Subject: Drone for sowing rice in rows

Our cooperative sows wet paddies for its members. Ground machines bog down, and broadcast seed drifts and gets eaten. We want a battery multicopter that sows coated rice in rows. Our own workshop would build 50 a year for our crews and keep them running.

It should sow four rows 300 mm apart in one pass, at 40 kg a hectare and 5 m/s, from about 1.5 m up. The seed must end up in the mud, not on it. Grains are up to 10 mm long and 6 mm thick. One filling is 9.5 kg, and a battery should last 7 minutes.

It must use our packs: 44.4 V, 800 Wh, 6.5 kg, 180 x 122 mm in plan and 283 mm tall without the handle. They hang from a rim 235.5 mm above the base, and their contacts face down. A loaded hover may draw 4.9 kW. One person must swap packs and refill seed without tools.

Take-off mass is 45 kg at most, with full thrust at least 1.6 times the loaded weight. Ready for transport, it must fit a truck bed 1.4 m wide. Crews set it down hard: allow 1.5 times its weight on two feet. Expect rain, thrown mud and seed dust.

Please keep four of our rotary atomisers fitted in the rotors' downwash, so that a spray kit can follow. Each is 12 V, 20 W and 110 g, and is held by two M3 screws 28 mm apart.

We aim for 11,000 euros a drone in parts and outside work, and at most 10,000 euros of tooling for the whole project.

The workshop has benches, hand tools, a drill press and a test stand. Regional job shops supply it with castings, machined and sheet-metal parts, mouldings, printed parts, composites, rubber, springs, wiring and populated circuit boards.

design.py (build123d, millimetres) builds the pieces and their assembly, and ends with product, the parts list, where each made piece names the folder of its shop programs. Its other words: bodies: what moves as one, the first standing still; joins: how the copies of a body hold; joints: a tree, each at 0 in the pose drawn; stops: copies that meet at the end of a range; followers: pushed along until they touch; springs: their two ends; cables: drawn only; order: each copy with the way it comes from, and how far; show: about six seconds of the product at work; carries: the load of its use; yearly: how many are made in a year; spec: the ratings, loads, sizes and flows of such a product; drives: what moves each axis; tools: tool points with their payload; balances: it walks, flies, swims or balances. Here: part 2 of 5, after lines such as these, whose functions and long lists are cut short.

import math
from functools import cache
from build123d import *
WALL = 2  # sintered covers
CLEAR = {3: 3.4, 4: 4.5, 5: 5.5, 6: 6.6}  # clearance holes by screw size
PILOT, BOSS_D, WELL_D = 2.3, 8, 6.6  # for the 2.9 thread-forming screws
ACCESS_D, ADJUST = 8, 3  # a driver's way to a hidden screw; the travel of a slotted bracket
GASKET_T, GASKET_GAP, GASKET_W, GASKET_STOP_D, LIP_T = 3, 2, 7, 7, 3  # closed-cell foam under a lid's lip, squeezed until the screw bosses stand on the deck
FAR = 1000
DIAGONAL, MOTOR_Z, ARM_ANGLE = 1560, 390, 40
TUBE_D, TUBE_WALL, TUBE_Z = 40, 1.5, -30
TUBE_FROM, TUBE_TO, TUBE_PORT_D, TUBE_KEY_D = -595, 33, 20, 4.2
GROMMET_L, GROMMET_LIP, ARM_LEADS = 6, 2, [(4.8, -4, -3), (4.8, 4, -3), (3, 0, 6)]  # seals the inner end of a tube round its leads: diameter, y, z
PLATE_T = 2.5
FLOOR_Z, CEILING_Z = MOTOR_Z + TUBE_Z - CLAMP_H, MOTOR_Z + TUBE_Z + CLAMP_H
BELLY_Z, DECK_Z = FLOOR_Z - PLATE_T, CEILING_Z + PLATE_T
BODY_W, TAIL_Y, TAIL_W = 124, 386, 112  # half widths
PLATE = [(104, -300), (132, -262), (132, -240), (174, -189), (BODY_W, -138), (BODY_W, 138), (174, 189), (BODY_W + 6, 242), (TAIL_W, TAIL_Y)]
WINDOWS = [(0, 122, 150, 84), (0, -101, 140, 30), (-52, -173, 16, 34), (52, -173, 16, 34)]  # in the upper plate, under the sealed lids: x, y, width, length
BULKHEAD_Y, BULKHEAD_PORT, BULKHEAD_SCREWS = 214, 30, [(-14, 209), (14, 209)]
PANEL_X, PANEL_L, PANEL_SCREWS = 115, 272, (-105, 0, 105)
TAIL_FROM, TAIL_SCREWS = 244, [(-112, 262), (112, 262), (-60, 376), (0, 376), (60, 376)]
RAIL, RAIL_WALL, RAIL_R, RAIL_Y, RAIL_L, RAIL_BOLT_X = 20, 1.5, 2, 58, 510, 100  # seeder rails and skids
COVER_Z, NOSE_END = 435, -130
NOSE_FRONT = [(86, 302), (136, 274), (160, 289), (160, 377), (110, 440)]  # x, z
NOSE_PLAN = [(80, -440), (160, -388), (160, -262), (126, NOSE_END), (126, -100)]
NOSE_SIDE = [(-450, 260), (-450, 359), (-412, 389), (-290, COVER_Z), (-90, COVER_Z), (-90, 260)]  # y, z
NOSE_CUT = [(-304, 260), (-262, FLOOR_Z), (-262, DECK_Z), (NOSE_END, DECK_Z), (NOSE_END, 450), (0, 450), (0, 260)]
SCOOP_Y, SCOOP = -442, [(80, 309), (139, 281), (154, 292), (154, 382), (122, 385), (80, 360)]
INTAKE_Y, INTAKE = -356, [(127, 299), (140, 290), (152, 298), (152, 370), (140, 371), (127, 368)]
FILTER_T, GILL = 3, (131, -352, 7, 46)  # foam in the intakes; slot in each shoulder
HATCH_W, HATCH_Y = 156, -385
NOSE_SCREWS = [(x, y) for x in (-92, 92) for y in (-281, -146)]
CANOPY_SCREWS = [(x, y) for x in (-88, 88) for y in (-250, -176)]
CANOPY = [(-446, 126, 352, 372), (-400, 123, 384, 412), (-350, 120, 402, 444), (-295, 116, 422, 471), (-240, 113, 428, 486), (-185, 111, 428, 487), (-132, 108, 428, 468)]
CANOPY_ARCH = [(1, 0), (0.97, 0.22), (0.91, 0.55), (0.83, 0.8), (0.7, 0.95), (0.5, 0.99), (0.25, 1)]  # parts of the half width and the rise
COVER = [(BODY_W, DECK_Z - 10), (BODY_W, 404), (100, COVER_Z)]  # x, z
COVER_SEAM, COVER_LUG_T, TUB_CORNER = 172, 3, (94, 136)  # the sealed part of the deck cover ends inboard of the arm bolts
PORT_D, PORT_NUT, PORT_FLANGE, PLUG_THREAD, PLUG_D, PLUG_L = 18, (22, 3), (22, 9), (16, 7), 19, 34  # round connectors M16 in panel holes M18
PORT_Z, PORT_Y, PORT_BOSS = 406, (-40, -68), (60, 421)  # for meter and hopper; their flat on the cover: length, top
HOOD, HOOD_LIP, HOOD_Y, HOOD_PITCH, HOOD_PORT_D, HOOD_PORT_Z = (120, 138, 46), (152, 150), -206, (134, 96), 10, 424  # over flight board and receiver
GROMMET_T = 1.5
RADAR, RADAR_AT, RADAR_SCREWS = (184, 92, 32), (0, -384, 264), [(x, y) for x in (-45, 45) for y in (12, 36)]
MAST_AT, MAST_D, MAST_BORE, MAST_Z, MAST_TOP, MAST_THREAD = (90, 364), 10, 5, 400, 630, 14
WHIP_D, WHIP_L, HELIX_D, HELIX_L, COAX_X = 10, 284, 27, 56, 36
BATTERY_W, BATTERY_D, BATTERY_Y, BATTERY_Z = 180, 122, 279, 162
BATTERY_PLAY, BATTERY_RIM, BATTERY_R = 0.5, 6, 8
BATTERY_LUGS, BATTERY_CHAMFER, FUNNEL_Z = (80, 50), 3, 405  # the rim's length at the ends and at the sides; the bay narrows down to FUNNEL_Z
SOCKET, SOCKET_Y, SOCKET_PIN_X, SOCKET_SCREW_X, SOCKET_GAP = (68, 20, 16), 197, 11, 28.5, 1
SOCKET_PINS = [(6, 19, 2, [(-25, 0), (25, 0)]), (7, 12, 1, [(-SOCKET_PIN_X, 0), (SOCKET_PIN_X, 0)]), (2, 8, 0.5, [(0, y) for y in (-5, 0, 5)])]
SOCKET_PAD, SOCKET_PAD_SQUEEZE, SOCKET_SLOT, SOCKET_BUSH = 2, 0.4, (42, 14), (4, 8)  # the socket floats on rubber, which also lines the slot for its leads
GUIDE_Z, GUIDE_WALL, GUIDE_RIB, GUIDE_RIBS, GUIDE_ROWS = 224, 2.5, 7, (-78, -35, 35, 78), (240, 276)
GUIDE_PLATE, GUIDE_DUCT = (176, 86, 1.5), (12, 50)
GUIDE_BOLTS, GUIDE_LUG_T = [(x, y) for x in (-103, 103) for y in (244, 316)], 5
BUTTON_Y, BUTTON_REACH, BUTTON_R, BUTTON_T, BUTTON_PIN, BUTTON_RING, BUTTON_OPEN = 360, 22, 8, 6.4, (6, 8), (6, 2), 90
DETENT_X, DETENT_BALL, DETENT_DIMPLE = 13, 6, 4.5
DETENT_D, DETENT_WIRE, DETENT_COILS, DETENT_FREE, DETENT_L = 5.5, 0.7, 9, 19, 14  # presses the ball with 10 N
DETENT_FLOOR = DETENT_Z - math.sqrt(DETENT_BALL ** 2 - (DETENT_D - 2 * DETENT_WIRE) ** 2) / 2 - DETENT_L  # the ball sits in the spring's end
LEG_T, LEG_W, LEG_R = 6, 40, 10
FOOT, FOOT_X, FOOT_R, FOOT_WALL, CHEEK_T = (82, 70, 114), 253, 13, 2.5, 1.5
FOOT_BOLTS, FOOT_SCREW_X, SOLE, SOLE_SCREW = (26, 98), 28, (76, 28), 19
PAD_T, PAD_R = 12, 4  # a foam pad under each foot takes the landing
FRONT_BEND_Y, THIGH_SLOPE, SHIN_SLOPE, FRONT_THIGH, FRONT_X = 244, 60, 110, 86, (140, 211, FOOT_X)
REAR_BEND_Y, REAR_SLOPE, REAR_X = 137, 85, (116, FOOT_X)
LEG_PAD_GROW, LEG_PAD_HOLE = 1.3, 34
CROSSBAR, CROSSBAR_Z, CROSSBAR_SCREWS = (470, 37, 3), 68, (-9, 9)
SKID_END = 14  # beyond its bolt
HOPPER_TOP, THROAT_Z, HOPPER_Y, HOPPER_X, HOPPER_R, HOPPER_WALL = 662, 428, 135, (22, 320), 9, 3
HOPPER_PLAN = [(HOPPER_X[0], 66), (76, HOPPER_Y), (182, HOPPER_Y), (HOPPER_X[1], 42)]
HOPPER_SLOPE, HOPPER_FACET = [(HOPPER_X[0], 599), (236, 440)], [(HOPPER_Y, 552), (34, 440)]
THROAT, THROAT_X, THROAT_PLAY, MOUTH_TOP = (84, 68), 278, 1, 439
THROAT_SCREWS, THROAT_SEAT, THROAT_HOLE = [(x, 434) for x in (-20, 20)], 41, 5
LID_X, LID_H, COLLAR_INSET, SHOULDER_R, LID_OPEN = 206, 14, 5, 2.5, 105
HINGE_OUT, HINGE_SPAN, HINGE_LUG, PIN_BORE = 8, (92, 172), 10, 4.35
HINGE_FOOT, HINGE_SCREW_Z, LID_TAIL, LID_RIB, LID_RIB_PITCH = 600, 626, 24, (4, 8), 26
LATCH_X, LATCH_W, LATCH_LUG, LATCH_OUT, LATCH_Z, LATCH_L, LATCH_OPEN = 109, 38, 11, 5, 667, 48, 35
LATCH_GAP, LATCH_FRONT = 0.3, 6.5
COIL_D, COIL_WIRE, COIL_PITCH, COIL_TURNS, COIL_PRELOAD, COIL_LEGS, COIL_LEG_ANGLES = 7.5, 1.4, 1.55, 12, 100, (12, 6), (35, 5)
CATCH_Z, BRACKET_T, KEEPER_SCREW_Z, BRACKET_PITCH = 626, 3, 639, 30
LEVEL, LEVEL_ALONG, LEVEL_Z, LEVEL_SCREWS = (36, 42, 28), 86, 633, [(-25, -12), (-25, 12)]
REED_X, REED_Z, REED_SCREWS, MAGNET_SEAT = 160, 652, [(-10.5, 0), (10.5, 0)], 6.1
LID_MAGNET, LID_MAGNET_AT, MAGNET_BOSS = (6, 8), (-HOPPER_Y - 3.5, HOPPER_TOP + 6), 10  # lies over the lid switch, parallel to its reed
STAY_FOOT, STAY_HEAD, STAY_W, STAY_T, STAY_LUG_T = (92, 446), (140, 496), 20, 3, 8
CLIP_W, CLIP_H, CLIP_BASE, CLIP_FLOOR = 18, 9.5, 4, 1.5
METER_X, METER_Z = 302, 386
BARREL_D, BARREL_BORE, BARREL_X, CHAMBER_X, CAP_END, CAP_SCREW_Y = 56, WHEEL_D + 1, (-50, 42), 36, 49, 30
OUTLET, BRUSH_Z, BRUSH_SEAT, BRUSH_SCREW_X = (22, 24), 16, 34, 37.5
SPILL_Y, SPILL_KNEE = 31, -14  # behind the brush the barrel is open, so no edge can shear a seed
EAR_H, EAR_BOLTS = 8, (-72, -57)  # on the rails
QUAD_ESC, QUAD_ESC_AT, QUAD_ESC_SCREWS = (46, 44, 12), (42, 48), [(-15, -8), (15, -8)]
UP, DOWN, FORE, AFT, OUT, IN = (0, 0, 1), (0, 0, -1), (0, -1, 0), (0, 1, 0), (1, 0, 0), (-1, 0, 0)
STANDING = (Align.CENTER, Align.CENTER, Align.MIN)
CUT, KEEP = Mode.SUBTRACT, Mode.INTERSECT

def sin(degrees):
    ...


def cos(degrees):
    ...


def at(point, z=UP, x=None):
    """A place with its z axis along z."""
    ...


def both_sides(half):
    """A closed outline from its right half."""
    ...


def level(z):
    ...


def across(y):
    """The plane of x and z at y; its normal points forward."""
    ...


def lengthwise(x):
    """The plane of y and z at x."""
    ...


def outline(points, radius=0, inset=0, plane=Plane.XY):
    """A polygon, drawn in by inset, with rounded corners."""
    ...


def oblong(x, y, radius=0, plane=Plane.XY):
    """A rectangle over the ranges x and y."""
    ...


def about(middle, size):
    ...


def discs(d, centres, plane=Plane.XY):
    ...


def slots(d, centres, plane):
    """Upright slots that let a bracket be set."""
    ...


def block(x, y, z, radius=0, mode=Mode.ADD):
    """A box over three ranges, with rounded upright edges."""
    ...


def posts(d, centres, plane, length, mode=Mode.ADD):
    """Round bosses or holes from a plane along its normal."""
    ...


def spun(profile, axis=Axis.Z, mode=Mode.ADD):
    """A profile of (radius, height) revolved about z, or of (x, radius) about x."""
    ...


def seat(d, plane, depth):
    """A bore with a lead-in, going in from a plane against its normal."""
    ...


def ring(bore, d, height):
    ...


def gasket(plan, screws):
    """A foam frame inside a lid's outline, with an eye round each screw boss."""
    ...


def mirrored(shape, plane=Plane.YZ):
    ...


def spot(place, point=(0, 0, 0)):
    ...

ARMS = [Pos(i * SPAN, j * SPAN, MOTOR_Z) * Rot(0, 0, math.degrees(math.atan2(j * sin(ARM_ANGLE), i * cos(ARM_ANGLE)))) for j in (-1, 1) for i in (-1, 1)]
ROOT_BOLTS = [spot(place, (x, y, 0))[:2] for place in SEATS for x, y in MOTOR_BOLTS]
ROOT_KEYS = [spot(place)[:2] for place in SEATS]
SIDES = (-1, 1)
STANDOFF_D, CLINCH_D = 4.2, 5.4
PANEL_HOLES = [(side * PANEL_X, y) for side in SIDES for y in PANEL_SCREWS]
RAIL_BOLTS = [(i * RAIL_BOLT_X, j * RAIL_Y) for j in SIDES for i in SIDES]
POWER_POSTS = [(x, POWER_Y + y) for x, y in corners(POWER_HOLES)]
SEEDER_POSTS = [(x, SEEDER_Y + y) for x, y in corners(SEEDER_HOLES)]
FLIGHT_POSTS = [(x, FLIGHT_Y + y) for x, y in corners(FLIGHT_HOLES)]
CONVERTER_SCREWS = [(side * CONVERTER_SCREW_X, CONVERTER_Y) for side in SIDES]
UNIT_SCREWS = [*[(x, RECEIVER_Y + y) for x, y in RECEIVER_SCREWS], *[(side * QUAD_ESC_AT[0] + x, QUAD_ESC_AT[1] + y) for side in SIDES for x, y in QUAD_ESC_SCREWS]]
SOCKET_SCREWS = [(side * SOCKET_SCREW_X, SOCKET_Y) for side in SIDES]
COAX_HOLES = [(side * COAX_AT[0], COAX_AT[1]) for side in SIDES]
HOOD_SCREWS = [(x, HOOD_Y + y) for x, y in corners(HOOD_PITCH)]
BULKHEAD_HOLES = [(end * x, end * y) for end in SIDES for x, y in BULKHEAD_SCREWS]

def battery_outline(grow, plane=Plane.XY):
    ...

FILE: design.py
def frame_plate(windows, holes):
    with BuildPart() as part:
        with BuildSketch():
            add(outline(both_sides(PLATE), 10))
            add(battery_outline(BATTERY_PLAY), mode=CUT)
            for x, y, width, length in windows:
                add(oblong(about(x, width), about(y, length), 5), mode=CUT)
            for d, centres in [(CLEAR[4], ROOT_BOLTS), (CLEAR[3], PANEL_HOLES + TAIL_SCREWS), *holes]:
                add(discs(d, centres), mode=CUT)
        extrude(amount=PLATE_T)
    return part.part


def make_lower_plate():
    """The floor of the electronics bay: a screw fills each of its holes."""
    return frame_plate([], [(CLEAR[4], RAIL_BOLTS + GUIDE_BOLTS + ROOT_KEYS), (STANDOFF_D, POWER_POSTS), (CLEAR[3], CONVERTER_SCREWS + BULKHEAD_HOLES)])


def make_upper_plate():
    return frame_plate([*WINDOWS, (0, SOCKET_Y, *SOCKET_SLOT)],
                       [(CLINCH_D, NOSE_SCREWS + HOOD_SCREWS), (STANDOFF_D, SEEDER_POSTS), (CLEAR[3], FLIGHT_POSTS + UNIT_SCREWS), (SOCKET_BUSH[1], SOCKET_SCREWS), (CLEAR[6], COAX_HOLES)])


def make_side_panel():
    """Shear web between the plates, which take an arm's 100 N m as a couple of 1.9 kN; the seeder rails pass through its notches."""
    height, columns = CEILING_Z - FLOOR_Z, [(PANEL_X, y) for y in PANEL_SCREWS]
    with BuildPart() as part:
        block((BODY_W - 1 - WALL, BODY_W - 1), about(0, PANEL_L), (0, height))
        for x, y in columns:
            block((x - BOSS_D / 2, BODY_W - 1), about(y, BOSS_D), (0, height))
        for side in SIDES:
            block((0, FAR), about(side * RAIL_Y, RAIL + 1), (0, RAIL + 0.5), mode=CUT)
        posts(PILOT, columns, level(0), height, CUT)
    return part.part


def make_bulkhead():
    """Shuts one end of the electronics bay, from side panel to side panel; the arms stop on its slanted walls."""
    height, inside = CEILING_Z - FLOOR_Z, BODY_W - 1 - WALL
    stops = [arm * at((TUBE_FROM - GROMMET_LIP, 0, TUBE_Z - FLOOR_Z), IN) for arm in ARMS[2:]]
    x, y, _ = spot(stops[1])
    slant = cos(ARM_ANGLE) / sin(ARM_ANGLE)
    plan = both_sides([(BODY_W, 0), (BODY_W, y - (BODY_W - x) * slant), (x - (BULKHEAD_Y - y) / slant, BULKHEAD_Y)])
    with BuildPart() as part:
        extrude(outline(plan), height)
        extrude(outline(plan, inset=WALL), height, mode=CUT)
        block(about(0, 2 * inside), (RAIL_Y, FAR), (0, height), mode=KEEP)
        for stop in stops:
            extrude(discs(BULKHEAD_PORT, [(0, 0)], Plane(stop)), 2 * WALL, both=True, mode=CUT)
        for x, y in BULKHEAD_SCREWS:
            block(about(x, BOSS_D), (y - BOSS_D / 2, BULKHEAD_Y), (0, height))
        posts(PILOT, BULKHEAD_SCREWS, level(0), 13, CUT)
    return part.part


def tail_plan(inset, start):
    return outline(both_sides([(BODY_W, start), (BODY_W, TAIL_FROM + 20), (TAIL_W - 1, TAIL_Y - 1)]), 12 - inset, inset)


def make_tail_panel():
    height = CEILING_Z - FLOOR_Z
    with BuildPart() as part:
        extrude(tail_plan(0, 0), height)
        extrude(tail_plan(WALL, 0), height, mode=CUT)
        block(about(0, FAR), (-FAR, TAIL_FROM), (0, height), mode=CUT)
        for x, y in TAIL_SCREWS:
            if y < BATTERY_Y:
                block((x - math.copysign(BOSS_D / 2, x), math.copysign(BODY_W - 1, x)), about(y, BOSS_D), (0, height))
            else:
                block(about(x, BOSS_D), (y - BOSS_D / 2, TAIL_Y - 2), (0, height))
        posts(PILOT, TAIL_SCREWS, level(0), height, CUT)
    return part.part


def square_tube(length):
    with BuildPart() as part:
        with BuildSketch(Plane.YZ):
            RectangleRounded(RAIL, RAIL, RAIL_R)
            RectangleRounded(RAIL - 2 * RAIL_WALL, RAIL - 2 * RAIL_WALL, RAIL_R - RAIL_WALL, mode=CUT)
        extrude(amount=length / 2, both=True)
    return part.part


# along the rail, and the wall that the screw clamps: 1 is the upper one
RAIL_HOLES = [(side * x, wall) for side in SIDES for x, wall in [(RAIL_BOLT_X, -1), *[(METER_X + x, 1) for x in EAR_BOLTS]]]


def make_seeder_rail():
    """Each screw clamps one wall, and its head passes through the other."""
    with BuildPart() as part:
        add(square_tube(RAIL_L))
        for x, wall in RAIL_HOLES:
            posts(CLEAR[4], [(x, 0)], level(0), wall * RAIL, CUT)
            posts(ACCESS_D, [(x, 0)], level(0), -wall * RAIL, CUT)
    return part.part


# ================================================================ nose, canopy and covers
@cache
def nose_form(inset=0):
    with BuildPart() as part:
        extrude(outline(both_sides(NOSE_FRONT), 9 - inset, inset, Plane.XZ), FAR, both=True)
        extrude(outline(both_sides(NOSE_PLAN), 14 - inset, inset), FAR, mode=KEEP)
        extrude(outline(NOSE_SIDE, inset=inset, plane=Plane.YZ), FAR, both=True, mode=KEEP)
    return part.part


def scoop_form(grow=0):
    with BuildPart() as part:
        loft([outline(SCOOP, 5 + grow, -grow, across(SCOOP_Y)), outline(INTAKE, 5 + grow, -grow, across(INTAKE_Y + grow))], ruled=True)
        mirror(about=Plane.YZ)
    return part.part


def make_nose_shell():
    belly = NOSE_FRONT[0][1]
    radar_screws = [(x, RADAR_AT[1] + y) for x, y in RADAR_SCREWS]
    with BuildPart() as room:
        add(nose_form(WALL))
        add(scoop_form(WALL + 1), mode=CUT)
        for side in SIDES:  # the rims of the scoops are solid
            block((side * 146, side * FAR), (-FAR, INTAKE_Y + WALL), (0, FAR), mode=CUT)
    with BuildPart() as part:
        add(nose_form())
        add(room.part, mode=CUT)
        add(scoop_form(), mode=CUT)
        for side in SIDES:
            extrude(outline([(side * x, z) for x, z in INTAKE], 3, 2.5, across(INTAKE_Y - 1)), 8, dir=AFT, mode=CUT)
            block(about(side * GILL[0], GILL[2]), about(GILL[1], GILL[3]), (DECK_Z + 6, FAR), 3, CUT)
        extrude(outline(NOSE_CUT, plane=Plane.YZ), FAR, both=True, mode=CUT)
        block(about(0, HATCH_W), (HATCH_Y, 0), (DECK_Z, FAR), 12, CUT)
        posts(BOSS_D + 4, NOSE_SCREWS, level(DECK_Z), COVER_Z - DECK_Z - 1)
        posts(BOSS_D + 0.5, NOSE_SCREWS, level(DECK_Z + COVER_LUG_T), FAR, CUT)
        posts(CLEAR[4], NOSE_SCREWS, level(DECK_Z), FAR, CUT)
        posts(BOSS_D, CANOPY_SCREWS, level(COVER_Z - 1), -11)
        posts(PILOT, CANOPY_SCREWS, level(COVER_Z), -12, CUT)
        posts(CLEAR[3], radar_screws, level(belly), WALL, CUT)
        posts(10, [(0, RADAR_AT[1] + RADAR_SCREWS[1][1])], level(belly), WALL, CUT)  # the radar's lead
    return part.part


def make_intake_filter():
    with BuildPart() as part:
        extrude(outline(INTAKE, 4.5, 0.5), FILTER_T)
    return part.part


def canopy_form(inset=0):
    with BuildPart() as part:
        for y, half, foot, crown in CANOPY:
            with BuildSketch(across(y)):
                with BuildLine():
                    skin = Spline(*[((half - inset) * u, foot - inset + (crown - foot - 0.2 * inset) * v) for u, v in both_sides(CANOPY_ARCH)])
                    Line(skin @ 1, skin @ 0)
                make_face()
        loft()
        extrude(outline(both_sides(NOSE_PLAN), 14 - inset, inset + 0.5), FAR, mode=KEEP)
        block(about(0, FAR), (CANOPY[-1][0] - 1 - inset, 0), (0, FAR), mode=CUT)
    return part.part


def make_canopy():
    with BuildPart() as room:
        add(canopy_form(WALL))
        posts(BOSS_D + 3, CANOPY_SCREWS, level(0), FAR, CUT)
    with BuildPart() as part:
        add(canopy_form())
        add(room.part, mode=CUT)
        extrude(outline(NOSE_SIDE, plane=Plane.YZ), FAR, both=True, mode=CUT)
        posts(CLEAR[3], CANOPY_SCREWS, level(0), FAR, CUT)
        posts(WELL_D, CANOPY_SCREWS, level(COVER_Z + COVER_LUG_T), FAR, CUT)
    return part.part


def cover_form(inset=0):
    with BuildPart() as part:
        extrude(outline(both_sides(COVER), 8 - inset, inset, Plane.XZ), FAR, both=True)
        extrude(tail_plan(inset - 0.2, 2 * NOSE_END), FAR, mode=KEEP)
        block(about(0, 2 * (BODY_W - inset)), about(sum(PORT_Y) / 2, PORT_BOSS[0] - 2 * inset), (DECK_Z, PORT_BOSS[1] - inset))  # flats for the sockets
    return part.part


def cover(start, end, screws, ribs, tub=None):
    """A length of the body's lid, with a well for each screw. A rib is a range of x, a range of y and its lowest z. A tub is walled all round, and has a lip for a gasket."""
    with BuildPart() as room:
        add(cover_form(WALL))
        for x, y, z in ribs:
            block(x, y, (z, FAR), mode=CUT)
        for x, y in screws:
            reach = (x - math.copysign(6, x), math.copysign(FAR, x))
            block(*((reach, about(y, 12)) if y < BATTERY_Y else (about(x, 12), (y - 6, FAR))), (0, FAR), mode=CUT)
        if tub:
            with BuildSketch(level(DECK_Z)):
                add(outline(tub))
                add(outline(tub, inset=WALL), mode=CUT)
            extrude(amount=FAR, mode=CUT)
            with BuildSketch(level(DECK_Z)):
                add(outline(tub))
                add(outline(tub, 3, 1 + GASKET_W), mode=CUT)
                add(discs(GASKET_STOP_D + 9, screws))
            extrude(amount=GASKET_GAP + LIP_T, mode=CUT)
    with BuildPart() as part:
        add(cover_form())
        add(room.part, mode=CUT)
        block(about(0, FAR), (start, end), (DECK_Z + GASKET_GAP * bool(tub), FAR), mode=KEEP)
        posts(GASKET_STOP_D, screws, level(DECK_Z), COVER_LUG_T + GASKET_GAP)
        posts(CLEAR[3], screws, level(0), FAR, CUT)
        posts(WELL_D + 1, screws, level(DECK_Z + COVER_LUG_T + GASKET_GAP), FAR, CUT)
        posts(9, ROOT_BOLTS, level(DECK_Z), 5, CUT)  # room for the heads of the arm bolts
    return part.part


TUB = both_sides([(BODY_W, NOSE_END + 0.3), (BODY_W, TUB_CORNER[1]), (TUB_CORNER[0], COVER_SEAM)])
# on each side, the sockets of meter, hopper and launchers
PORTS = [place for side in SIDES for place in [*[at((side * BODY_W, y, PORT_Z), (side, 0, 0), AFT) for y in PORT_Y], Pos(side * QUAD_ESC_AT[0], QUAD_ESC_AT[1], COVER_Z)]]


def make_deck_cover():
    """The seeder plugs into it from outside."""
    ribs = [((side * (STAY_FOOT[0] - 7), side * FAR), about(0, 12), COVER_Z - 20) for side in SIDES]  # from the stays' lugs to the nearest screws
    with BuildPart() as part:
        add(cover(NOSE_END + 0.3, COVER_SEAM, PANEL_HOLES, ribs, TUB))
        for port in PORTS:
            posts(PORT_D + 0.4, [(0, 0)], Plane(port).offset(1), -WALL - 2, CUT)
        for side in SIDES:  # a lug for the hopper's stay
            x = side * STAY_FOOT[0]
            extrude(oblong(about(x, 14), (COVER_Z - 1, STAY_FOOT[1] + 7), plane=across(side * STAY_T / 2)), STAY_LUG_T, dir=(0, side, 0))
            posts(CLEAR[4], [(x, STAY_FOOT[1])], across(20), 40, CUT)
    return part.part


def make_deck_gasket():
    return gasket(TUB, PANEL_HOLES)


HOOD_PLAN = both_sides([(HOOD_LIP[0] / 2, y) for y in about(HOOD_Y, HOOD_LIP[1])])
HOOD_PORT, HOOD_VENT = at((0, HOOD_Y - HOOD[1] / 2, HOOD_PORT_Z), FORE), at((30, HOOD_Y - HOOD[1] / 2, HOOD_PORT_Z - 10), FORE)


def make_avionics_hood():
    """Seals flight board and receiver off from the nose's air; a membrane lets the barometer breathe."""
    with BuildPart() as part:
        block(about(0, HOOD[0]), about(HOOD_Y, HOOD[1]), (DECK_Z + GASKET_GAP, DECK_Z + HOOD[2]), 3 + WALL)
        fillet(part.edges().group_by(Axis.Z)[-1], WALL)
        extrude(outline(HOOD_PLAN, 5, plane=level(DECK_Z + GASKET_GAP)), LIP_T, dir=UP)
        posts(GASKET_STOP_D, HOOD_SCREWS, level(DECK_Z), GASKET_GAP)
        block(about(0, HOOD[0] - 2 * WALL), about(HOOD_Y, HOOD[1] - 2 * WALL), (DECK_Z, DECK_Z + HOOD[2] - WALL), 3, CUT)
        posts(CLEAR[4], HOOD_SCREWS, level(DECK_Z), GASKET_GAP + LIP_T, CUT)
        posts(HOOD_PORT_D, [(0, 0)], Plane(HOOD_PORT), -WALL, CUT)
        posts(4, [(0, 0)], Plane(HOOD_VENT), -WALL, CUT)
    return part.part


def make_hood_gasket():
    return gasket(HOOD_PLAN, HOOD_SCREWS)


def funnel(grow):
    """The mouth of the battery's bay."""
    with BuildPart() as part:
        loft([battery_outline(BATTERY_PLAY + grow + rim, level(z)) for z, rim in ((DECK_Z, 0), (FUNNEL_Z, 0), (COVER_Z, BATTERY_RIM))], ruled=True)
    return part.part


def make_tail_cover():
    """Four funnelled corners lead the battery into its bay."""
    masts = [(side * MAST_AT[0], MAST_AT[1]) for side in SIDES]
    ribs = [(about(0, 12), (BUTTON_Y, FAR), COVER_Z - 14), *[(*rib, MAST_Z) for x, y in masts for rib in (((x, math.copysign(FAR, x)), about(y, 3)), (about(x, 3), (y, FAR)))]]
    with BuildPart() as part:
        add(funnel(WALL + 0.5))
        add(funnel(0), mode=CUT)
        block(about(0, BATTERY_LUGS[0] + 2), about(BATTERY_Y, FAR), (0, FAR), mode=CUT)  # ways for the battery's rims
        block(about(0, FAR), about(BATTERY_Y, BATTERY_LUGS[1] + 2), (0, FAR), mode=CUT)
        with BuildPart():
            add(cover(COVER_SEAM + 0.3, FAR, TAIL_SCREWS, ribs))
            extrude(battery_outline(BATTERY_RIM + BATTERY_PLAY), FAR, mode=CUT)
        block(about(0, SOCKET[0] + 3), (SOCKET_Y - SOCKET[1] / 2 - 1.5, BATTERY_Y), (0, FAR), 2, CUT)
        posts(MAST_D + 6, masts, level(MAST_Z - 3), COVER_Z - MAST_Z + 12)
        posts(MAST_D + 0.2, masts, level(MAST_Z), FAR, CUT)
        posts(MAST_BORE, masts + [(COAX_X, MAST_AT[1])], level(DECK_Z), FAR, CUT)
        posts(14, [(0, BUTTON_Y)], level(COVER_Z), -14)
        posts(6, [(0, BUTTON_Y)], level(COVER_Z), -8, CUT)  # heat-set insert M5
        posts(5.2, [(0, BUTTON_Y)], level(COVER_Z), -14, CUT)
        posts(DETENT_BALL + 5, [(DETENT_X, BUTTON_Y)], level(COVER_Z), DETENT_FLOOR - WALL - COVER_Z)
        posts(DETENT_BALL + 0.4, [(DETENT_X, BUTTON_Y)], level(DETENT_FLOOR), FAR, CUT)
        posts(2, [(DETENT_X, BUTTON_Y)], level(DETENT_FLOOR), -WALL, CUT)  # drain
        for end in SIDES:  # the turn button's stops
            block((-BUTTON_R - 6, -BUTTON_R), (BUTTON_Y + end * 5, BUTTON_Y + end * 12), (COVER_Z, COVER_Z + BUTTON_T))
    return part.part


def make_radar():
    with BuildPart() as part:
        Box(*RADAR, align=STANDING)
        fillet(part.edges(), 9)
        block(about(0, 110), (RADAR_SCREWS[0][1] - 6, RADAR_SCREWS[1][1] + 6), (RADAR[2] - 8, NOSE_FRONT[0][1] - RADAR_AT[2]), 4)
        posts(3, RADAR_SCREWS, level(NOSE_FRONT[0][1] - RADAR_AT[2]), -8, CUT)
    return part.part


def make_mast():
    with BuildPart() as part:
        add(ring(MAST_BORE, MAST_D, MAST_TOP - MAST_Z))
        posts(6, [(0, 0)], level(MAST_TOP - MAST_Z), -MAST_THREAD, CUT)
    return part.part


def antenna(d, length):
    """On an M6 stud."""
    with BuildPart() as part:
        spun([(0, -10), (3, -10), (3, 0), (max(d / 2, 7), 0), (max(d / 2, 7), 30), (d / 2 - 0.2, 36), (d / 2 - 1, length), (0, length)])
        fillet(part.edges().sort_by(Axis.Z)[-1], 0.3 * d)
    return part.part


# ================================================================ battery
def make_battery():
    """Its live contacts lie deep in the bores of its tongue."""
    tongue = DECK_Z + SOCKET_PAD + SOCKET[2] + SOCKET_GAP
    with BuildPart() as part:
        extrude(battery_outline(0, level(BATTERY_Z - 10)), 38)  # corner bumpers
        chamfer(part.edges().group_by(Axis.Z)[0], BATTERY_CHAMFER)
        block(about(0, BATTERY_W - 56), about(BATTERY_Y, FAR), (0, FAR), mode=CUT)
        block(about(0, FAR), about(BATTERY_Y, BATTERY_D - 56), (0, FAR), mode=CUT)
        loft([battery_outline(grow, level(z)) for z, grow in ((BATTERY_Z, -2), (GUIDE_Z - 2 * BATTERY_CHAMFER, -2), (GUIDE_Z, 0), (COVER_Z, 0))], ruled=True)
        block(about(0, BATTERY_LUGS[0]), about(BATTERY_Y, BATTERY_D + 2 * BATTERY_RIM), (DECK_Z, COVER_Z), 4)
        block(about(0, BATTERY_W + 2 * BATTERY_RIM), about(BATTERY_Y, BATTERY_LUGS[1]), (DECK_Z, COVER_Z), 4)
        block(about(0, SOCKET[0]), (SOCKET_Y - SOCKET[1] / 2, BATTERY_Y), (tongue, COVER_Z), 2)
        for d, length, _, places in SOCKET_PINS:
            for x, y in places:
                seat(d + 0.1, -level(tongue).shift_origin((x, SOCKET_Y + y, tongue)), length)
        extrude(oblong(about(0, 130), (COVER_Z - 14, COVER_Z + 44), 14, across(BATTERY_Y)), 11, both=True)  # handle
        extrude(oblong(about(0, 104), (COVER_Z, COVER_Z + 30), 8, across(BATTERY_Y)), 11, both=True, mode=CUT)
    return part.part


def make_battery_socket():
    """Its pins are dead while the battery is out."""
    with BuildPart() as part:
        block(about(0, SOCKET[0]), about(0, SOCKET[1]), (0, SOCKET[2]), 2)
        for d, length, taper, places in SOCKET_PINS:
            posts(d, places, level(SOCKET[2]), length - 2 * taper)
            with Locations(*[(x, y, SOCKET[2] + length - 2 * taper) for x, y in places]):
                Cone(d / 2, d / 2 - taper, 2 * taper, align=STANDING)
        posts(3, [(x, 0) for x, _ in SOCKET_SCREWS], level(0), 7, CUT)
    return part.part


def make_socket_seal():
    """A pad under the socket, with a collar in the plate's slot and a bush round each screw."""
    screws = [(x, 0) for x, _ in SOCKET_SCREWS]
    with BuildPart() as part:
        block(about(0, SOCKET[0]), about(0, SOCKET[1]), (0, SOCKET_PAD + SOCKET_PAD_SQUEEZE), 2)
        block(about(0, SOCKET_SLOT[0]), about(0, SOCKET_SLOT[1]), (-PLATE_T - 3, 0), 5)
        posts(SOCKET_BUSH[1], screws, level(0), -PLATE_T)
        block(about(0, SOCKET_SLOT[0] - 2 * GROMMET_T), about(0, SOCKET_SLOT[1] - 2 * GROMMET_T), about(0, FAR), 5 - GROMMET_T, CUT)
        posts(SOCKET_BUSH[0], screws, level(-PLATE_T), FAR, CUT)
    return part.part


GUIDE_FRONT = BATTERY_Y - BATTERY_D / 2 - BATTERY_PLAY - GUIDE_WALL - GUIDE_RIB
GUIDE_SCREWS = [(x, z) for z in GUIDE_ROWS for x in GUIDE_RIBS]


def make_battery_guide():
    outer = BATTERY_W / 2 + BATTERY_PLAY + GUIDE_WALL
    with BuildPart() as part:
        extrude(battery_outline(BATTERY_PLAY + GUIDE_WALL, level(GUIDE_Z)), BELLY_Z - GUIDE_Z)
        for x in GUIDE_RIBS:
            block(about(x, BOSS_D), (GUIDE_FRONT, BATTERY_Y), (GUIDE_Z, GUIDE_Z + GUIDE_PLATE[1]))
        for x, y in GUIDE_BOLTS:
            block((0, x + math.copysign(6, x)), about(y, 14), (BELLY_Z - GUIDE_LUG_T, BELLY_Z), 3)
        block((-outer - GUIDE_DUCT[0], 0), about(BATTERY_Y, GUIDE_DUCT[1]), (GUIDE_Z, BELLY_Z), 5)  # drain duct on the left
        block((-outer - GUIDE_DUCT[0] + WALL, -outer), about(BATTERY_Y, GUIDE_DUCT[1] - 2 * WALL), (GUIDE_Z, BELLY_Z), 3, CUT)
        extrude(battery_outline(BATTERY_PLAY), FAR, mode=CUT)
        block(about(0, 120), (BATTERY_Y, FAR), (GUIDE_Z + 16, BELLY_Z - 20), mode=CUT)  # cooling window
        posts(PILOT, GUIDE_SCREWS, across(GUIDE_FRONT), -GUIDE_RIB - GUIDE_WALL, CUT)
        posts(CLEAR[4], GUIDE_BOLTS, level(BELLY_Z), -GUIDE_LUG_T, CUT)
    return part.part


def make_guide_plate():
    """Shields the battery from thrown mud."""
    with BuildPart() as part:
        extrude(oblong(about(0, GUIDE_PLATE[0]), (GUIDE_Z, GUIDE_Z + GUIDE_PLATE[1]), 6), GUIDE_PLATE[2])
        extrude(oblong(about(0, 30), (GUIDE_Z + 10, GUIDE_ROWS[1] + 8), 8), GUIDE_PLATE[2], mode=CUT)
        posts(CLEAR[3], GUIDE_SCREWS, level(0), GUIDE_PLATE[2], CUT)
    return part.part


def make_battery_latch():
    """A turn button that lies over the battery's rim. A ball clicks into it at each end of its quarter turn."""
    dimples = [(DETENT_X * cos(t), -DETENT_X * sin(t)) for t in (0, BUTTON_OPEN)]
    with BuildPart() as part:
        with BuildSketch():
            Circle(DETENT_X + BUTTON_R)
            Rectangle(FAR, FAR, align=(Align.MIN, Align.MAX), mode=KEEP)
            SlotCenterPoint((0, -BUTTON_REACH / 2), (0, 0), 2 * BUTTON_R)
            SlotCenterPoint((DETENT_X / 2, 0), (0, 0), 2 * BUTTON_R)
        extrude(amount=BUTTON_T)
        block(about(0, 4), (-BUTTON_REACH - 5, -BUTTON_R - 1), (0, BUTTON_T + 9), 1.5)
        posts(BUTTON_PIN[0] + 0.3, [(0, 0)], level(0), BUTTON_T, CUT)
        posts(DETENT_DIMPLE, dimples, level(0), 2, CUT)
    return part.part


def make_detent_spring():
    return ring(DETENT_D - 2 * DETENT_WIRE, DETENT_D, DETENT_L)


# ================================================================ landing gear
def leg_pad(bolts, x):
    """The flange under an arm's four bolts, up to the first bend at y = 0."""
    middle = Vector(*[sum(c) / len(bolts) for c in zip(*bolts)])
    tips = [middle + (Vector(*bolt) - middle) * LEG_PAD_GROW for bolt in sorted(bolts, key=lambda bolt: bolt[1])[:-1]]
    back, left, right = tips[0], *sorted(tips[1:], key=lambda tip: tip.X)
    with BuildSketch() as sketch:
        Polygon(back, right, (x + LEG_W / 2, 0), (x - LEG_W / 2, 0), left, align=None)
        fillet([v for v in sketch.vertices() if v.Y < -5], 7)
        add(discs(CLEAR[4], bolts), mode=CUT)
        add(discs(LEG_PAD_HOLE, [middle]), mode=CUT)
    return sketch.sketch


def leg_run(start, end, length):
    return outline([(start - LEG_W / 2, 0), (start + LEG_W / 2, 0), (end + LEG_W / 2, length), (end - LEG_W / 2, length)])


def leg_sole():
    with BuildSketch() as sketch:
        Polygon(*[(FOOT_X + x, y) for x, y in both_sides([(LEG_W / 2, 0), (SOLE[0] / 2, 10), (SOLE[0] / 2, SOLE[1])])], align=None)
        fillet([v for v in sketch.vertices() if v.Y > 0], 4)
        add(discs(CLEAR[5], [(FOOT_X + side * FOOT_SCREW_X, SOLE_SCREW) for side in SIDES]), mode=CUT)
    return sketch.sketch


LEG_DROP = BELLY_Z - FOOT[2] - 2 * (LEG_T + LEG_R)  # of a leg's straight runs
FRONT_SHIN, REAR_SHIN = (LEG_DROP - FRONT_THIGH * sin(THIGH_SLOPE)) / sin(SHIN_SLOPE), LEG_DROP / sin(REAR_SLOPE)
FRONT_FOOT_Y = -FRONT_BEND_Y - FRONT_THIGH * cos(THIGH_SLOPE) - FRONT_SHIN * cos(SHIN_SLOPE) + SOLE_SCREW
REAR_FOOT_Y = REAR_BEND_Y - REAR_SHIN * cos(REAR_SLOPE) + SOLE_SCREW


def front_leg_plan():
    """Flats as (outline, length), each with the bend that follows it as (angle, middle); y runs down the leg."""
    pad = leg_pad([(x, -y - FRONT_BEND_Y) for x, y in ROOT_BOLTS if x > 0 > y], FRONT_X[0])
    return [(pad, 0, -THIGH_SLOPE, FRONT_X[0]), (leg_run(*FRONT_X[:2], FRONT_THIGH), FRONT_THIGH, THIGH_SLOPE - SHIN_SLOPE, FRONT_X[1]),
            (leg_run(*FRONT_X[1:], FRONT_SHIN), FRONT_SHIN, SHIN_SLOPE - 180, FOOT_X), (leg_sole(), SOLE[1], 0, FOOT_X)]


def rear_leg_plan():
    pad = leg_pad([(x, REAR_BEND_Y - y) for x, y in ROOT_BOLTS if x > 0 < y], REAR_X[0])
    return [(pad, 0, -REAR_SLOPE, REAR_X[0]), (leg_run(*REAR_X, REAR_SHIN), REAR_SHIN, REAR_SLOPE - 180, FOOT_X), (leg_sole(), SOLE[1], 0, FOOT_X)]


def bent_strip(plan):
    place = Location()
    with BuildPart() as part:
        for flat, length, angle, middle in plan:
            extrude(place * flat, LEG_T, dir=Plane(place).z_dir)
            place = place * Pos(0, length)
            if angle:
                revolve(place * oblong(about(middle, LEG_W), (0, LEG_T), plane=Plane.XZ), Axis((place * Pos(0, 0, -LEG_R)).position, IN), -angle)
                place = place * Pos(0, 0, -LEG_R) * Rot(angle, 0, 0) * Pos(0, 0, LEG_R)
    return part.part


def make_front_leg_left():
    return bent_strip(front_leg_plan())


def make_front_leg_right():
    return mirrored(make_front_leg_left())


def make_rear_leg_left():
    return bent_strip(rear_leg_plan())


def make_rear_leg_right():
    return mirrored(make_rear_leg_left())


def foot_outline(inset=0, plane=Plane.XY):
    with BuildSketch() as sketch:
        add(oblong(about(0, FOOT[1] - 2 * inset), (PAD_T + inset, FOOT[2] - inset)))
        fillet(sketch.vertices().group_by(Axis.Y)[-1], FOOT_R - inset)
        fillet(sketch.vertices().group_by(Axis.Y)[0], PAD_R - inset)
    return plane * sketch.sketch


def make_foot_block():
    """Hollow, and open to the cheeks; the skid enters from +y."""
    half, bolts = FOOT[0] / 2, [(0, z) for z in FOOT_BOLTS]
    screws, bar = [(side * FOOT_SCREW_X, 0) for side in SIDES], [(side * FOOT_SCREW_X, CROSSBAR_Z + z) for side in SIDES for z in CROSSBAR_SCREWS]
    with BuildPart() as part:
        extrude(foot_outline(plane=Plane.YZ), half, both=True)
        extrude(foot_outline(FOOT_WALL, Plane.YZ), half, both=True, mode=CUT)
        block((-half, half), about(0, FOOT_WALL), (PAD_T + 1, FOOT[2] - 1))
        posts(BOSS_D + 1, bolts, lengthwise(-half), FOOT[0])
        block(about(0, RAIL + 5), (-SKID_END - 3, FOOT[1] / 2 - 1), about(FOOT_BOLTS[0], RAIL + 5))
        block(about(0, RAIL + 0.4), (-SKID_END - 0.5, FAR), about(FOOT_BOLTS[0], RAIL + 0.4), mode=CUT)
        posts(12, screws, level(FOOT[2]), -13)
        posts(6, screws, level(FOOT[2]), -8, CUT)  # heat-set inserts M5
        posts(5.2, screws, level(FOOT[2]), -11, CUT)
        posts(BOSS_D, bar, across(FOOT[1] / 2), 11)
        posts(PILOT, bar, across(FOOT[1] / 2), 11, CUT)
        posts(CLEAR[4], bolts, lengthwise(-half), FOOT[0], CUT)
    return part.part


def make_foot_cheek():
    with BuildPart() as part:
        extrude(foot_outline(0.5), CHEEK_T)
        posts(CLEAR[4], [(0, z) for z in FOOT_BOLTS], level(0), CHEEK_T, CUT)
    return part.part


def make_foot_pad():
    with BuildPart() as part:
        block(about(0, FOOT[0]), about(0, FOOT[1] - 2 * PAD_R), (0, PAD_T), 6)
    return part.part


SKID_SPAN = REAR_FOOT_Y - FRONT_FOOT_Y


def make_skid():
    with BuildPart() as part:
        add(square_tube(SKID_SPAN + 2 * SKID_END))
        posts(CLEAR[4], [(side * SKID_SPAN / 2, 0) for side in SIDES], level(-RAIL), 2 * RAIL, CUT)
    return part.part


CROSSBAR_HOLES = [(side * (FOOT_X - FOOT_SCREW_X), z) for side in SIDES for z in CROSSBAR_SCREWS]


def make_crossbar():
    with BuildPart() as part:
        extrude(oblong(about(0, CROSSBAR[0]), about(0, CROSSBAR[1]), 4), CROSSBAR[2])
        posts(CLEAR[3], CROSSBAR_HOLES, level(0), CROSSBAR[2], CUT)
    return part.part

# ================================================================ hoppers
HOPPER_OUTLINE = [*[(x, -y) for x, y in HOPPER_PLAN], *reversed(HOPPER_PLAN)]
BEVEL = (Vector(HOPPER_PLAN[3][0], -HOPPER_PLAN[3][1]) - Vector(HOPPER_PLAN[2][0], -HOPPER_Y)).normalized()  # along the outer front face
HINGE_AT, LATCH_AT = (HOPPER_Y + HINGE_OUT, HOPPER_TOP), (-HOPPER_Y - LATCH_OUT, LATCH_Z)
MAGNET_MOUTH = REED_X + MAGNET_BOSS / 2
LATCH_LUGS = [(LATCH_X + side * (LATCH_W / 2 + LATCH_GAP), LATCH_X + side * (LATCH_W / 2 + LATCH_LUG)) for side in SIDES]


def on_bevel(side, along, z):
    """A place on a hopper's outer front face: x points outward along it, z off it."""
    point = Vector(HOPPER_PLAN[2][0], -HOPPER_Y, z) + BEVEL * along
    return at((side * point.X, point.Y, z), (side * BEVEL.Y, -BEVEL.X, 0), (side * BEVEL.X, BEVEL.Y, 0))


def on_floor(x, y):
    """A place under the right hopper's sloping floor: x points down the slope, z off it."""
    (x0, z0), (x1, z1) = HOPPER_SLOPE
    return at((x, y, z0 + (z1 - z0) * (x - x0) / (x1 - x0)), (z1 - z0, 0, x0 - x1), (x1 - x0, 0, z1 - z0))


def lid_outline(inset, z):
    y = HOPPER_Y - (LID_X - HOPPER_PLAN[2][0]) * BEVEL.Y / BEVEL.X
    half = [*HOPPER_PLAN[:3], (LID_X, y)]
    return outline([*[(u, -v) for u, v in half], *reversed(half)], max(HOPPER_R - inset, 2), inset, level(z))


def throat_outline(grow, z, x=THROAT_X):
    return oblong(about(x, THROAT[0] + 2 * grow), about(0, THROAT[1] + 2 * grow), HOPPER_R + grow, level(z))


def hopper_form(inset=0, trim=0):
    """Its collar and its throat stand out by trim more. With a negative inset it is the outside of the mould."""
    (x0, z0), (x1, z1) = HOPPER_SLOPE
    (y0, z2), (y1, _) = HOPPER_FACET
    front = [(2 * x0 - x1, 2 * z0 - z1), (2 * x1 - x0, 2 * z1 - z0), (2 * x1 - x0, FAR), (2 * x0 - x1, FAR)]
    side = both_sides([(y1 + (y1 - y0) / 4, z1 + (z1 - z2) / 4), (2 * y0 - y1, 2 * z2 - z1), (2 * y0 - y1, FAR)])
    top = HOPPER_TOP - inset
    with BuildPart() as part:
        extrude(outline(HOPPER_OUTLINE, inset=inset, plane=level(z1)), top - z1)
        extrude(outline(front, inset=inset, plane=Plane.XZ), FAR, both=True, mode=KEEP)
        extrude(outline(side, inset=inset, plane=Plane.YZ), FAR, both=True, mode=KEEP)
        if inset >= 0:
            fillet([e for e in part.edges() if z1 + 1 < e.center().Z < top - 1], HOPPER_R - inset)
            fillet(part.edges().group_by(Axis.Z)[-1], SHOULDER_R - inset / 2)
        if inset > 0:
            loft([lid_outline(COLLAR_INSET + inset / 2, top), lid_outline(COLLAR_INSET + inset, HOPPER_TOP - inset / 2)])
        extrude(lid_outline(COLLAR_INSET + inset, top), LID_H - WALL + inset + trim, dir=UP)
        extrude(throat_outline(-inset, THROAT_Z - trim), z1 + 10 - THROAT_Z + trim, dir=UP)
    return part.part


def clips(side):
    """Cable clips on a hopper."""
    (y0, z0), (y1, z1) = HOPPER_FACET
    (x0, z2), (x1, z3) = HOPPER_SLOPE
    return [on_bevel(side, 42, 565), at((side * REED_X, -HOPPER_Y, 593), FORE, UP), at((side * 126, -HOPPER_Y, 570), FORE, OUT),
            at((side * 252, -y1 - 0.2 * (y0 - y1), z1 + 0.2 * (z0 - z1)), (0, z1 - z0, y1 - y0), OUT), at((side * HOPPER_X[1], 0, 468), (side, 0, 0), AFT),
            at((side * (x0 + 0.42 * (x1 - x0)), -70, z2 + 0.42 * (z3 - z2)), (side * (z3 - z2), 0, x0 - x1), (x1 - x0, 0, side * (z3 - z2)))]


def bracket_screws(place):
    return [place * Pos(side * BRACKET_PITCH / 2, 0) for side in SIDES]


# the brackets' origins lie on the right hopper's wall, between their two screws
LID_HINGE_X = sum(HINGE_SPAN) / 2
STAY_SEAT = on_floor(STAY_HEAD[0] + 7, 0) * Rot(0, 0, 90)
BRACKET_HOLES = [*bracket_screws(at((LID_HINGE_X, HOPPER_Y, HINGE_SCREW_Z), AFT, OUT)), *bracket_screws(at((LATCH_X, -HOPPER_Y, KEEPER_SCREW_Z), FORE, OUT)), *bracket_screws(STAY_SEAT)]
HOPPER_HOLES = [*[(CLEAR[4], place) for place in BRACKET_HOLES], *[(CLEAR[3], on_bevel(1, LEVEL_ALONG, LEVEL_Z) * Pos(x, y)) for x, y in LEVEL_SCREWS],
                *[(CLEAR[3], place) for place in clips(1)], *[(CLEAR[3], at((REED_X + x, -HOPPER_Y, REED_Z), FORE)) for x, _ in REED_SCREWS],
                *[(THROAT_HOLE, at((THROAT_X + x, side * THROAT[1] / 2, z), (0, side, 0))) for side in SIDES for x, z in THROAT_SCREWS]]


@cache
def make_hopper_right():
    with BuildPart() as part:
        add(hopper_form())
        add(hopper_form(HOPPER_WALL, 1), mode=CUT)
        for d, place in HOPPER_HOLES:
            posts(d, [(0, 0)], Plane(place), -HOPPER_WALL - 1, CUT)
    return part.part


def make_hopper_left():
    return mirrored(make_hopper_right())


def knuckle(centre, radius, foot, span):
    """A lug along x round a pin at centre, running into the wall at foot."""
    with BuildPart() as part:
        with BuildSketch(lengthwise(min(span))):
            with Locations(centre):
                Circle(radius)
            Polygon((centre[0], centre[1] + radius), (centre[0], centre[1] - radius), *foot, align=None)
        extrude(amount=abs(span[1] - span[0]))
    return part.part


def bracket_eyes(z):
    return [(side * BRACKET_PITCH / 2, z) for side in SIDES]


def make_lid_hinge():
    """The open lid's tail lies on its plate."""
    half = HINGE_SPAN[1] - LID_HINGE_X
    rib = [(HINGE_AT[0] + 4, HOPPER_TOP), (HINGE_AT[0] + 4, HINGE_SCREW_Z), (HOPPER_Y + BRACKET_T, HINGE_FOOT), (HOPPER_Y, HINGE_FOOT), (HOPPER_Y, HOPPER_TOP - 4), (HINGE_AT[0], HOPPER_TOP + 4)]
    with BuildPart() as part:
        block((-half, half), (HOPPER_Y, HOPPER_Y + BRACKET_T), (HINGE_FOOT, HOPPER_TOP - 4))
        for x in (-half, half - HINGE_LUG):
            extrude(outline(rib, plane=lengthwise(x)), HINGE_LUG, dir=OUT)
            posts(10, [HINGE_AT], lengthwise(x), HINGE_LUG)
        posts(CLEAR[4], [HINGE_AT], lengthwise(-half), 2 * half, CUT)
        extrude(slots(CLEAR[4], bracket_eyes(HINGE_SCREW_Z), across(HOPPER_Y)), BRACKET_T, dir=AFT, mode=CUT)
    return part.part


def make_latch_keeper():
    """The latch hooks under its bar, between two ribs that shield it."""
    half = LATCH_W / 2 + LATCH_LUG
    with BuildPart() as part:
        block((-half, half), (-HOPPER_Y - BRACKET_T, -HOPPER_Y), (CATCH_Z, KEEPER_SCREW_Z + 12))
        block((-half, half), (-HOPPER_Y - LATCH_OUT, -HOPPER_Y), (CATCH_Z, CATCH_Z + 6))
        for span in LATCH_LUGS:
            block([x - LATCH_X for x in span], (-HOPPER_Y - 8, -HOPPER_Y), (LATCH_Z - LATCH_L, HOPPER_TOP - 4))
        extrude(slots(CLEAR[4], bracket_eyes(KEEPER_SCREW_Z), across(-HOPPER_Y)), BRACKET_T, dir=FORE, mode=CUT)
    return part.part


def make_stay_bracket():
    eye = (STAY_SEAT.inverse() * Pos(STAY_HEAD[0], (STAY_T + STAY_LUG_T) / 2, STAY_HEAD[1])).position
    with BuildPart() as part:
        block(about(0, BRACKET_PITCH + 14), about(0, 26), (0, BRACKET_T), 4)
        with BuildSketch(lengthwise(eye.X)):
            with Locations((eye.Y, eye.Z)):
                Circle(7)
            Polygon((-12, 0), (12, 0), (eye.Y + 7, eye.Z), (eye.Y - 7, eye.Z), align=None)
        extrude(amount=STAY_LUG_T / 2, both=True)
        posts(CLEAR[4], [(eye.Y, eye.Z)], lengthwise(eye.X - STAY_LUG_T / 2), STAY_LUG_T, CUT)
        posts(CLEAR[4], bracket_eyes(0), level(0), BRACKET_T, CUT)
    return part.part


def stop_tail(centre, reach, lengths, turn, span):
    """A tail on a knuckle. Turned by turn, its face lies on a stop at reach from the pin."""
    with BuildPart() as part:
        with BuildSketch(lengthwise(span[0]) * Pos(*centre) * Rot(0, 0, -turn)):
            Polygon((0, 0), (reach, lengths[0]), (reach, lengths[1]), (reach / 2, lengths[1]), (-reach * 0.6, 0), align=None)
        extrude(amount=span[1] - span[0])
    return part.part


@cache
def make_lid_right():
    span = (HINGE_SPAN[0] + HINGE_LUG + 0.3, HINGE_SPAN[1] - HINGE_LUG - 0.3)
    top = HOPPER_TOP + LID_H
    with BuildPart() as part:
        extrude(lid_outline(0, HOPPER_TOP + 0.3), LID_H - 0.3)
        fillet(part.edges().group_by(Axis.Z)[-1], 3)
        extrude(lid_outline(WALL, HOPPER_TOP), LID_H - WALL, mode=CUT)
        add(knuckle(HINGE_AT, 5, [(HOPPER_Y - 1, HOPPER_TOP + 2), (HOPPER_Y - 1, top - 3)], span))
        add(stop_tail(HINGE_AT, BRACKET_T - HINGE_OUT, (-5, -LID_TAIL), -LID_OPEN, span))
        rib = [(-HOPPER_Y / 2, top - 1), (HOPPER_Y - 1, top - 1), (HOPPER_Y - 1, HOPPER_TOP + 2), (HINGE_AT[0] + 3, HOPPER_TOP + 2), (HOPPER_Y + 3, top + LID_RIB[1])]
        for k in (-1, 0, 1):  # ribs lead the stop's moment into the lid
            extrude(outline(rib, plane=lengthwise(LID_HINGE_X + k * LID_RIB_PITCH)), LID_RIB[0] / 2, both=True)
        posts(PIN_BORE, [HINGE_AT], lengthwise(0), FAR, CUT)
        for lug in LATCH_LUGS:
            add(knuckle(LATCH_AT, 4.5, [(1 - HOPPER_Y, HOPPER_TOP + 0.5), (1 - HOPPER_Y, top - 2)], lug))
        posts(PIN_BORE, [LATCH_AT], lengthwise(0), FAR, CUT)
        posts(MAGNET_BOSS, [LID_MAGNET_AT], lengthwise(MAGNET_MOUTH), -MAGNET_BOSS)
        posts(MAGNET_SEAT, [LID_MAGNET_AT], lengthwise(MAGNET_MOUTH), -LID_MAGNET[1], CUT)  # magnet for the lid switch
    return part.part


def make_lid_left():
    return mirrored(make_lid_right())


# a leg of the latch's spring, in y and z from the pin: where it leaves the coil, and its way. The first bears in the latch, the second on the lid.
COIL_LEG_WAYS = [Vector(-sin(COIL_LEG_ANGLES[0]), -cos(COIL_LEG_ANGLES[0])), Vector(sin(COIL_LEG_ANGLES[1]), cos(COIL_LEG_ANGLES[1]))]
COIL_LEG_ROOTS = [Vector(cos(t), -sin(t)) * COIL_D / 2 for t in COIL_LEG_ANGLES]
COIL_ANGLE = 360 * COIL_TURNS + COIL_LEG_ANGLES[0] - COIL_LEG_ANGLES[1]
COIL_L = COIL_PITCH * COIL_ANGLE / 360


def make_lid_latch():
    """Hangs from its pin at the origin, and hooks under the hopper's catch. Its heel stops it on the lid, so the hook's ramp always meets the keeper."""
    hook, tip = CATCH_Z - LATCH_Z - 0.2, LATCH_OUT - 0.3
    side = [(0, 0), (0, 4.5), (-LATCH_FRONT + 2, 4.5), (-LATCH_FRONT, 2.5), (-LATCH_FRONT, -18), (-4, -20), (-4, -LATCH_L + 2), (-7, -LATCH_L - 1), (-2, -LATCH_L - 1), (tip, hook - 1), (tip, hook),
            (-0.5, hook), (-0.5, -12), (2, -4.5), (LATCH_OUT, -4.5), (LATCH_OUT, -2)]
    root, way_out, r = COIL_LEG_ROOTS[0] * (1 + COIL_WIRE / COIL_D), COIL_LEG_WAYS[0], COIL_D / 2 + COIL_WIRE / 2 + 0.4
    ledge, end, flank = root + way_out * (COIL_LEGS[0] - 4), root + way_out * (COIL_LEGS[0] + 1), -root.normalized() * r
    with BuildPart() as part:
        extrude(outline(side, plane=Plane.YZ), LATCH_W / 2, both=True)
        posts(9, [(0, 0)], lengthwise(-LATCH_W / 2), LATCH_W)
        add(stop_tail((0, 0), LATCH_OUT, (2.5, 5.5), -LATCH_OPEN, about(0, LATCH_W)))
        with BuildSketch(Plane.YZ):  # the spring's pocket, open toward the lid
            Circle(r)
            Polygon(ledge, end, (-r, end.Y + 1.5), (-r, 0), flank, flank - way_out * 2 * r, (2 * r, 2 * r), (2 * r, ledge.Y), align=None)
        extrude(amount=COIL_L / 2 + COIL_WIRE, both=True, mode=CUT)
        posts(PIN_BORE, [(0, 0)], lengthwise(-LATCH_W), 2 * LATCH_W, CUT)
    return part.part


def make_latch_spring():
    with BuildPart() as part:
        posts(COIL_D + COIL_WIRE, [(0, 0)], lengthwise(-(COIL_L + COIL_WIRE) / 2), COIL_L + COIL_WIRE)
        posts(COIL_D - COIL_WIRE, [(0, 0)], lengthwise(-FAR / 2), FAR, CUT)
        for end, root, way_out, length in zip(SIDES, COIL_LEG_ROOTS, COIL_LEG_WAYS, COIL_LEGS):
            posts(COIL_WIRE - 0.02, [(0, 0)], Plane((end * COIL_L / 2, root.X, root.Y), z_dir=(0, way_out.X, way_out.Y)), length)
    return part.part


STAY_L = math.dist(STAY_FOOT, STAY_HEAD)


def make_hopper_stay():
    with BuildPart() as part:
        with BuildSketch():
            SlotCenterToCenter(STAY_L, STAY_W - 4)
            RectangleRounded(STAY_L - 20, STAY_W + 4, 6)
        extrude(amount=STAY_T)
        posts(CLEAR[4], [(side * STAY_L / 2, 0) for side in SIDES], level(0), STAY_T, CUT)
    return part.part


def make_level_sensor():
    with BuildPart() as part:
        block(about(0, LEVEL[0]), about(0, LEVEL[1]), (0, LEVEL[2]), 3)
        fillet(part.edges().group_by(Axis.Z)[-1], 2)
        block((LEVEL_SCREWS[0][0] - 6, 0), about(0, LEVEL[1] - 2), (0, 3), 2)
        posts(CLEAR[3], LEVEL_SCREWS, level(0), 3, CUT)
    return part.part


def make_cable_clip():
    """The lead runs along x."""
    with BuildPart() as part:
        block(about(0, CLIP_W), about(0, CLIP_W), (0, CLIP_BASE), 2)
        for side in SIDES:
            block(about(side * 6, 3), about(0, 12), (0, CLIP_H))
        block(about(0, CLIP_W), about(0, 9), (CLIP_BASE, CLIP_H - 1.5), mode=CUT)
        posts(CLEAR[3], [(0, 0)], level(0), CLIP_BASE, CUT)
        posts(WELL_D, [(0, 0)], level(CLIP_FLOOR), CLIP_BASE, CUT)
    return part.part


def make_lid_switch():
    with BuildPart() as part:
        block(about(0, 14), about(0, 7), (0, 7), 1)
        block(about(0, 28), about(0, 7), (0, CLIP_FLOOR), 3)
        posts(CLEAR[3], REED_SCREWS, level(0), CLIP_FLOOR, CUT)
    return part.part


# ================================================================ meters
EAR_Z = FLOOR_Z + RAIL - METER_Z
EAR_SCREWS = [(x, side * RAIL_Y) for side in SIDES for x in EAR_BOLTS]
MOUTH_X, MOUTH_Z = THROAT_X - METER_X, THROAT_Z - METER_Z
MOUTH_SCREWS = [(MOUTH_X + x, z - METER_Z) for x, z in THROAT_SCREWS]
CAP_SCREWS = [(side * CAP_SCREW_Y, 0) for side in SIDES]
BRUSH_SCREWS = [(side * BRUSH_SCREW_X, BRUSH_Z) for side in SIDES]


def spill_outline(grow, x):
    """The way of the seed from the brush down to a chute."""
    y, r = OUTLET[1] / 2 + grow, BARREL_D / 2
    return outline([(-y, 0), (-y, -r), (y + grow / 2, -r), (SPILL_Y + grow, SPILL_KNEE - grow / 2), (SPILL_Y + grow, BRUSH_Z), (0, BRUSH_Z)], plane=lengthwise(x))
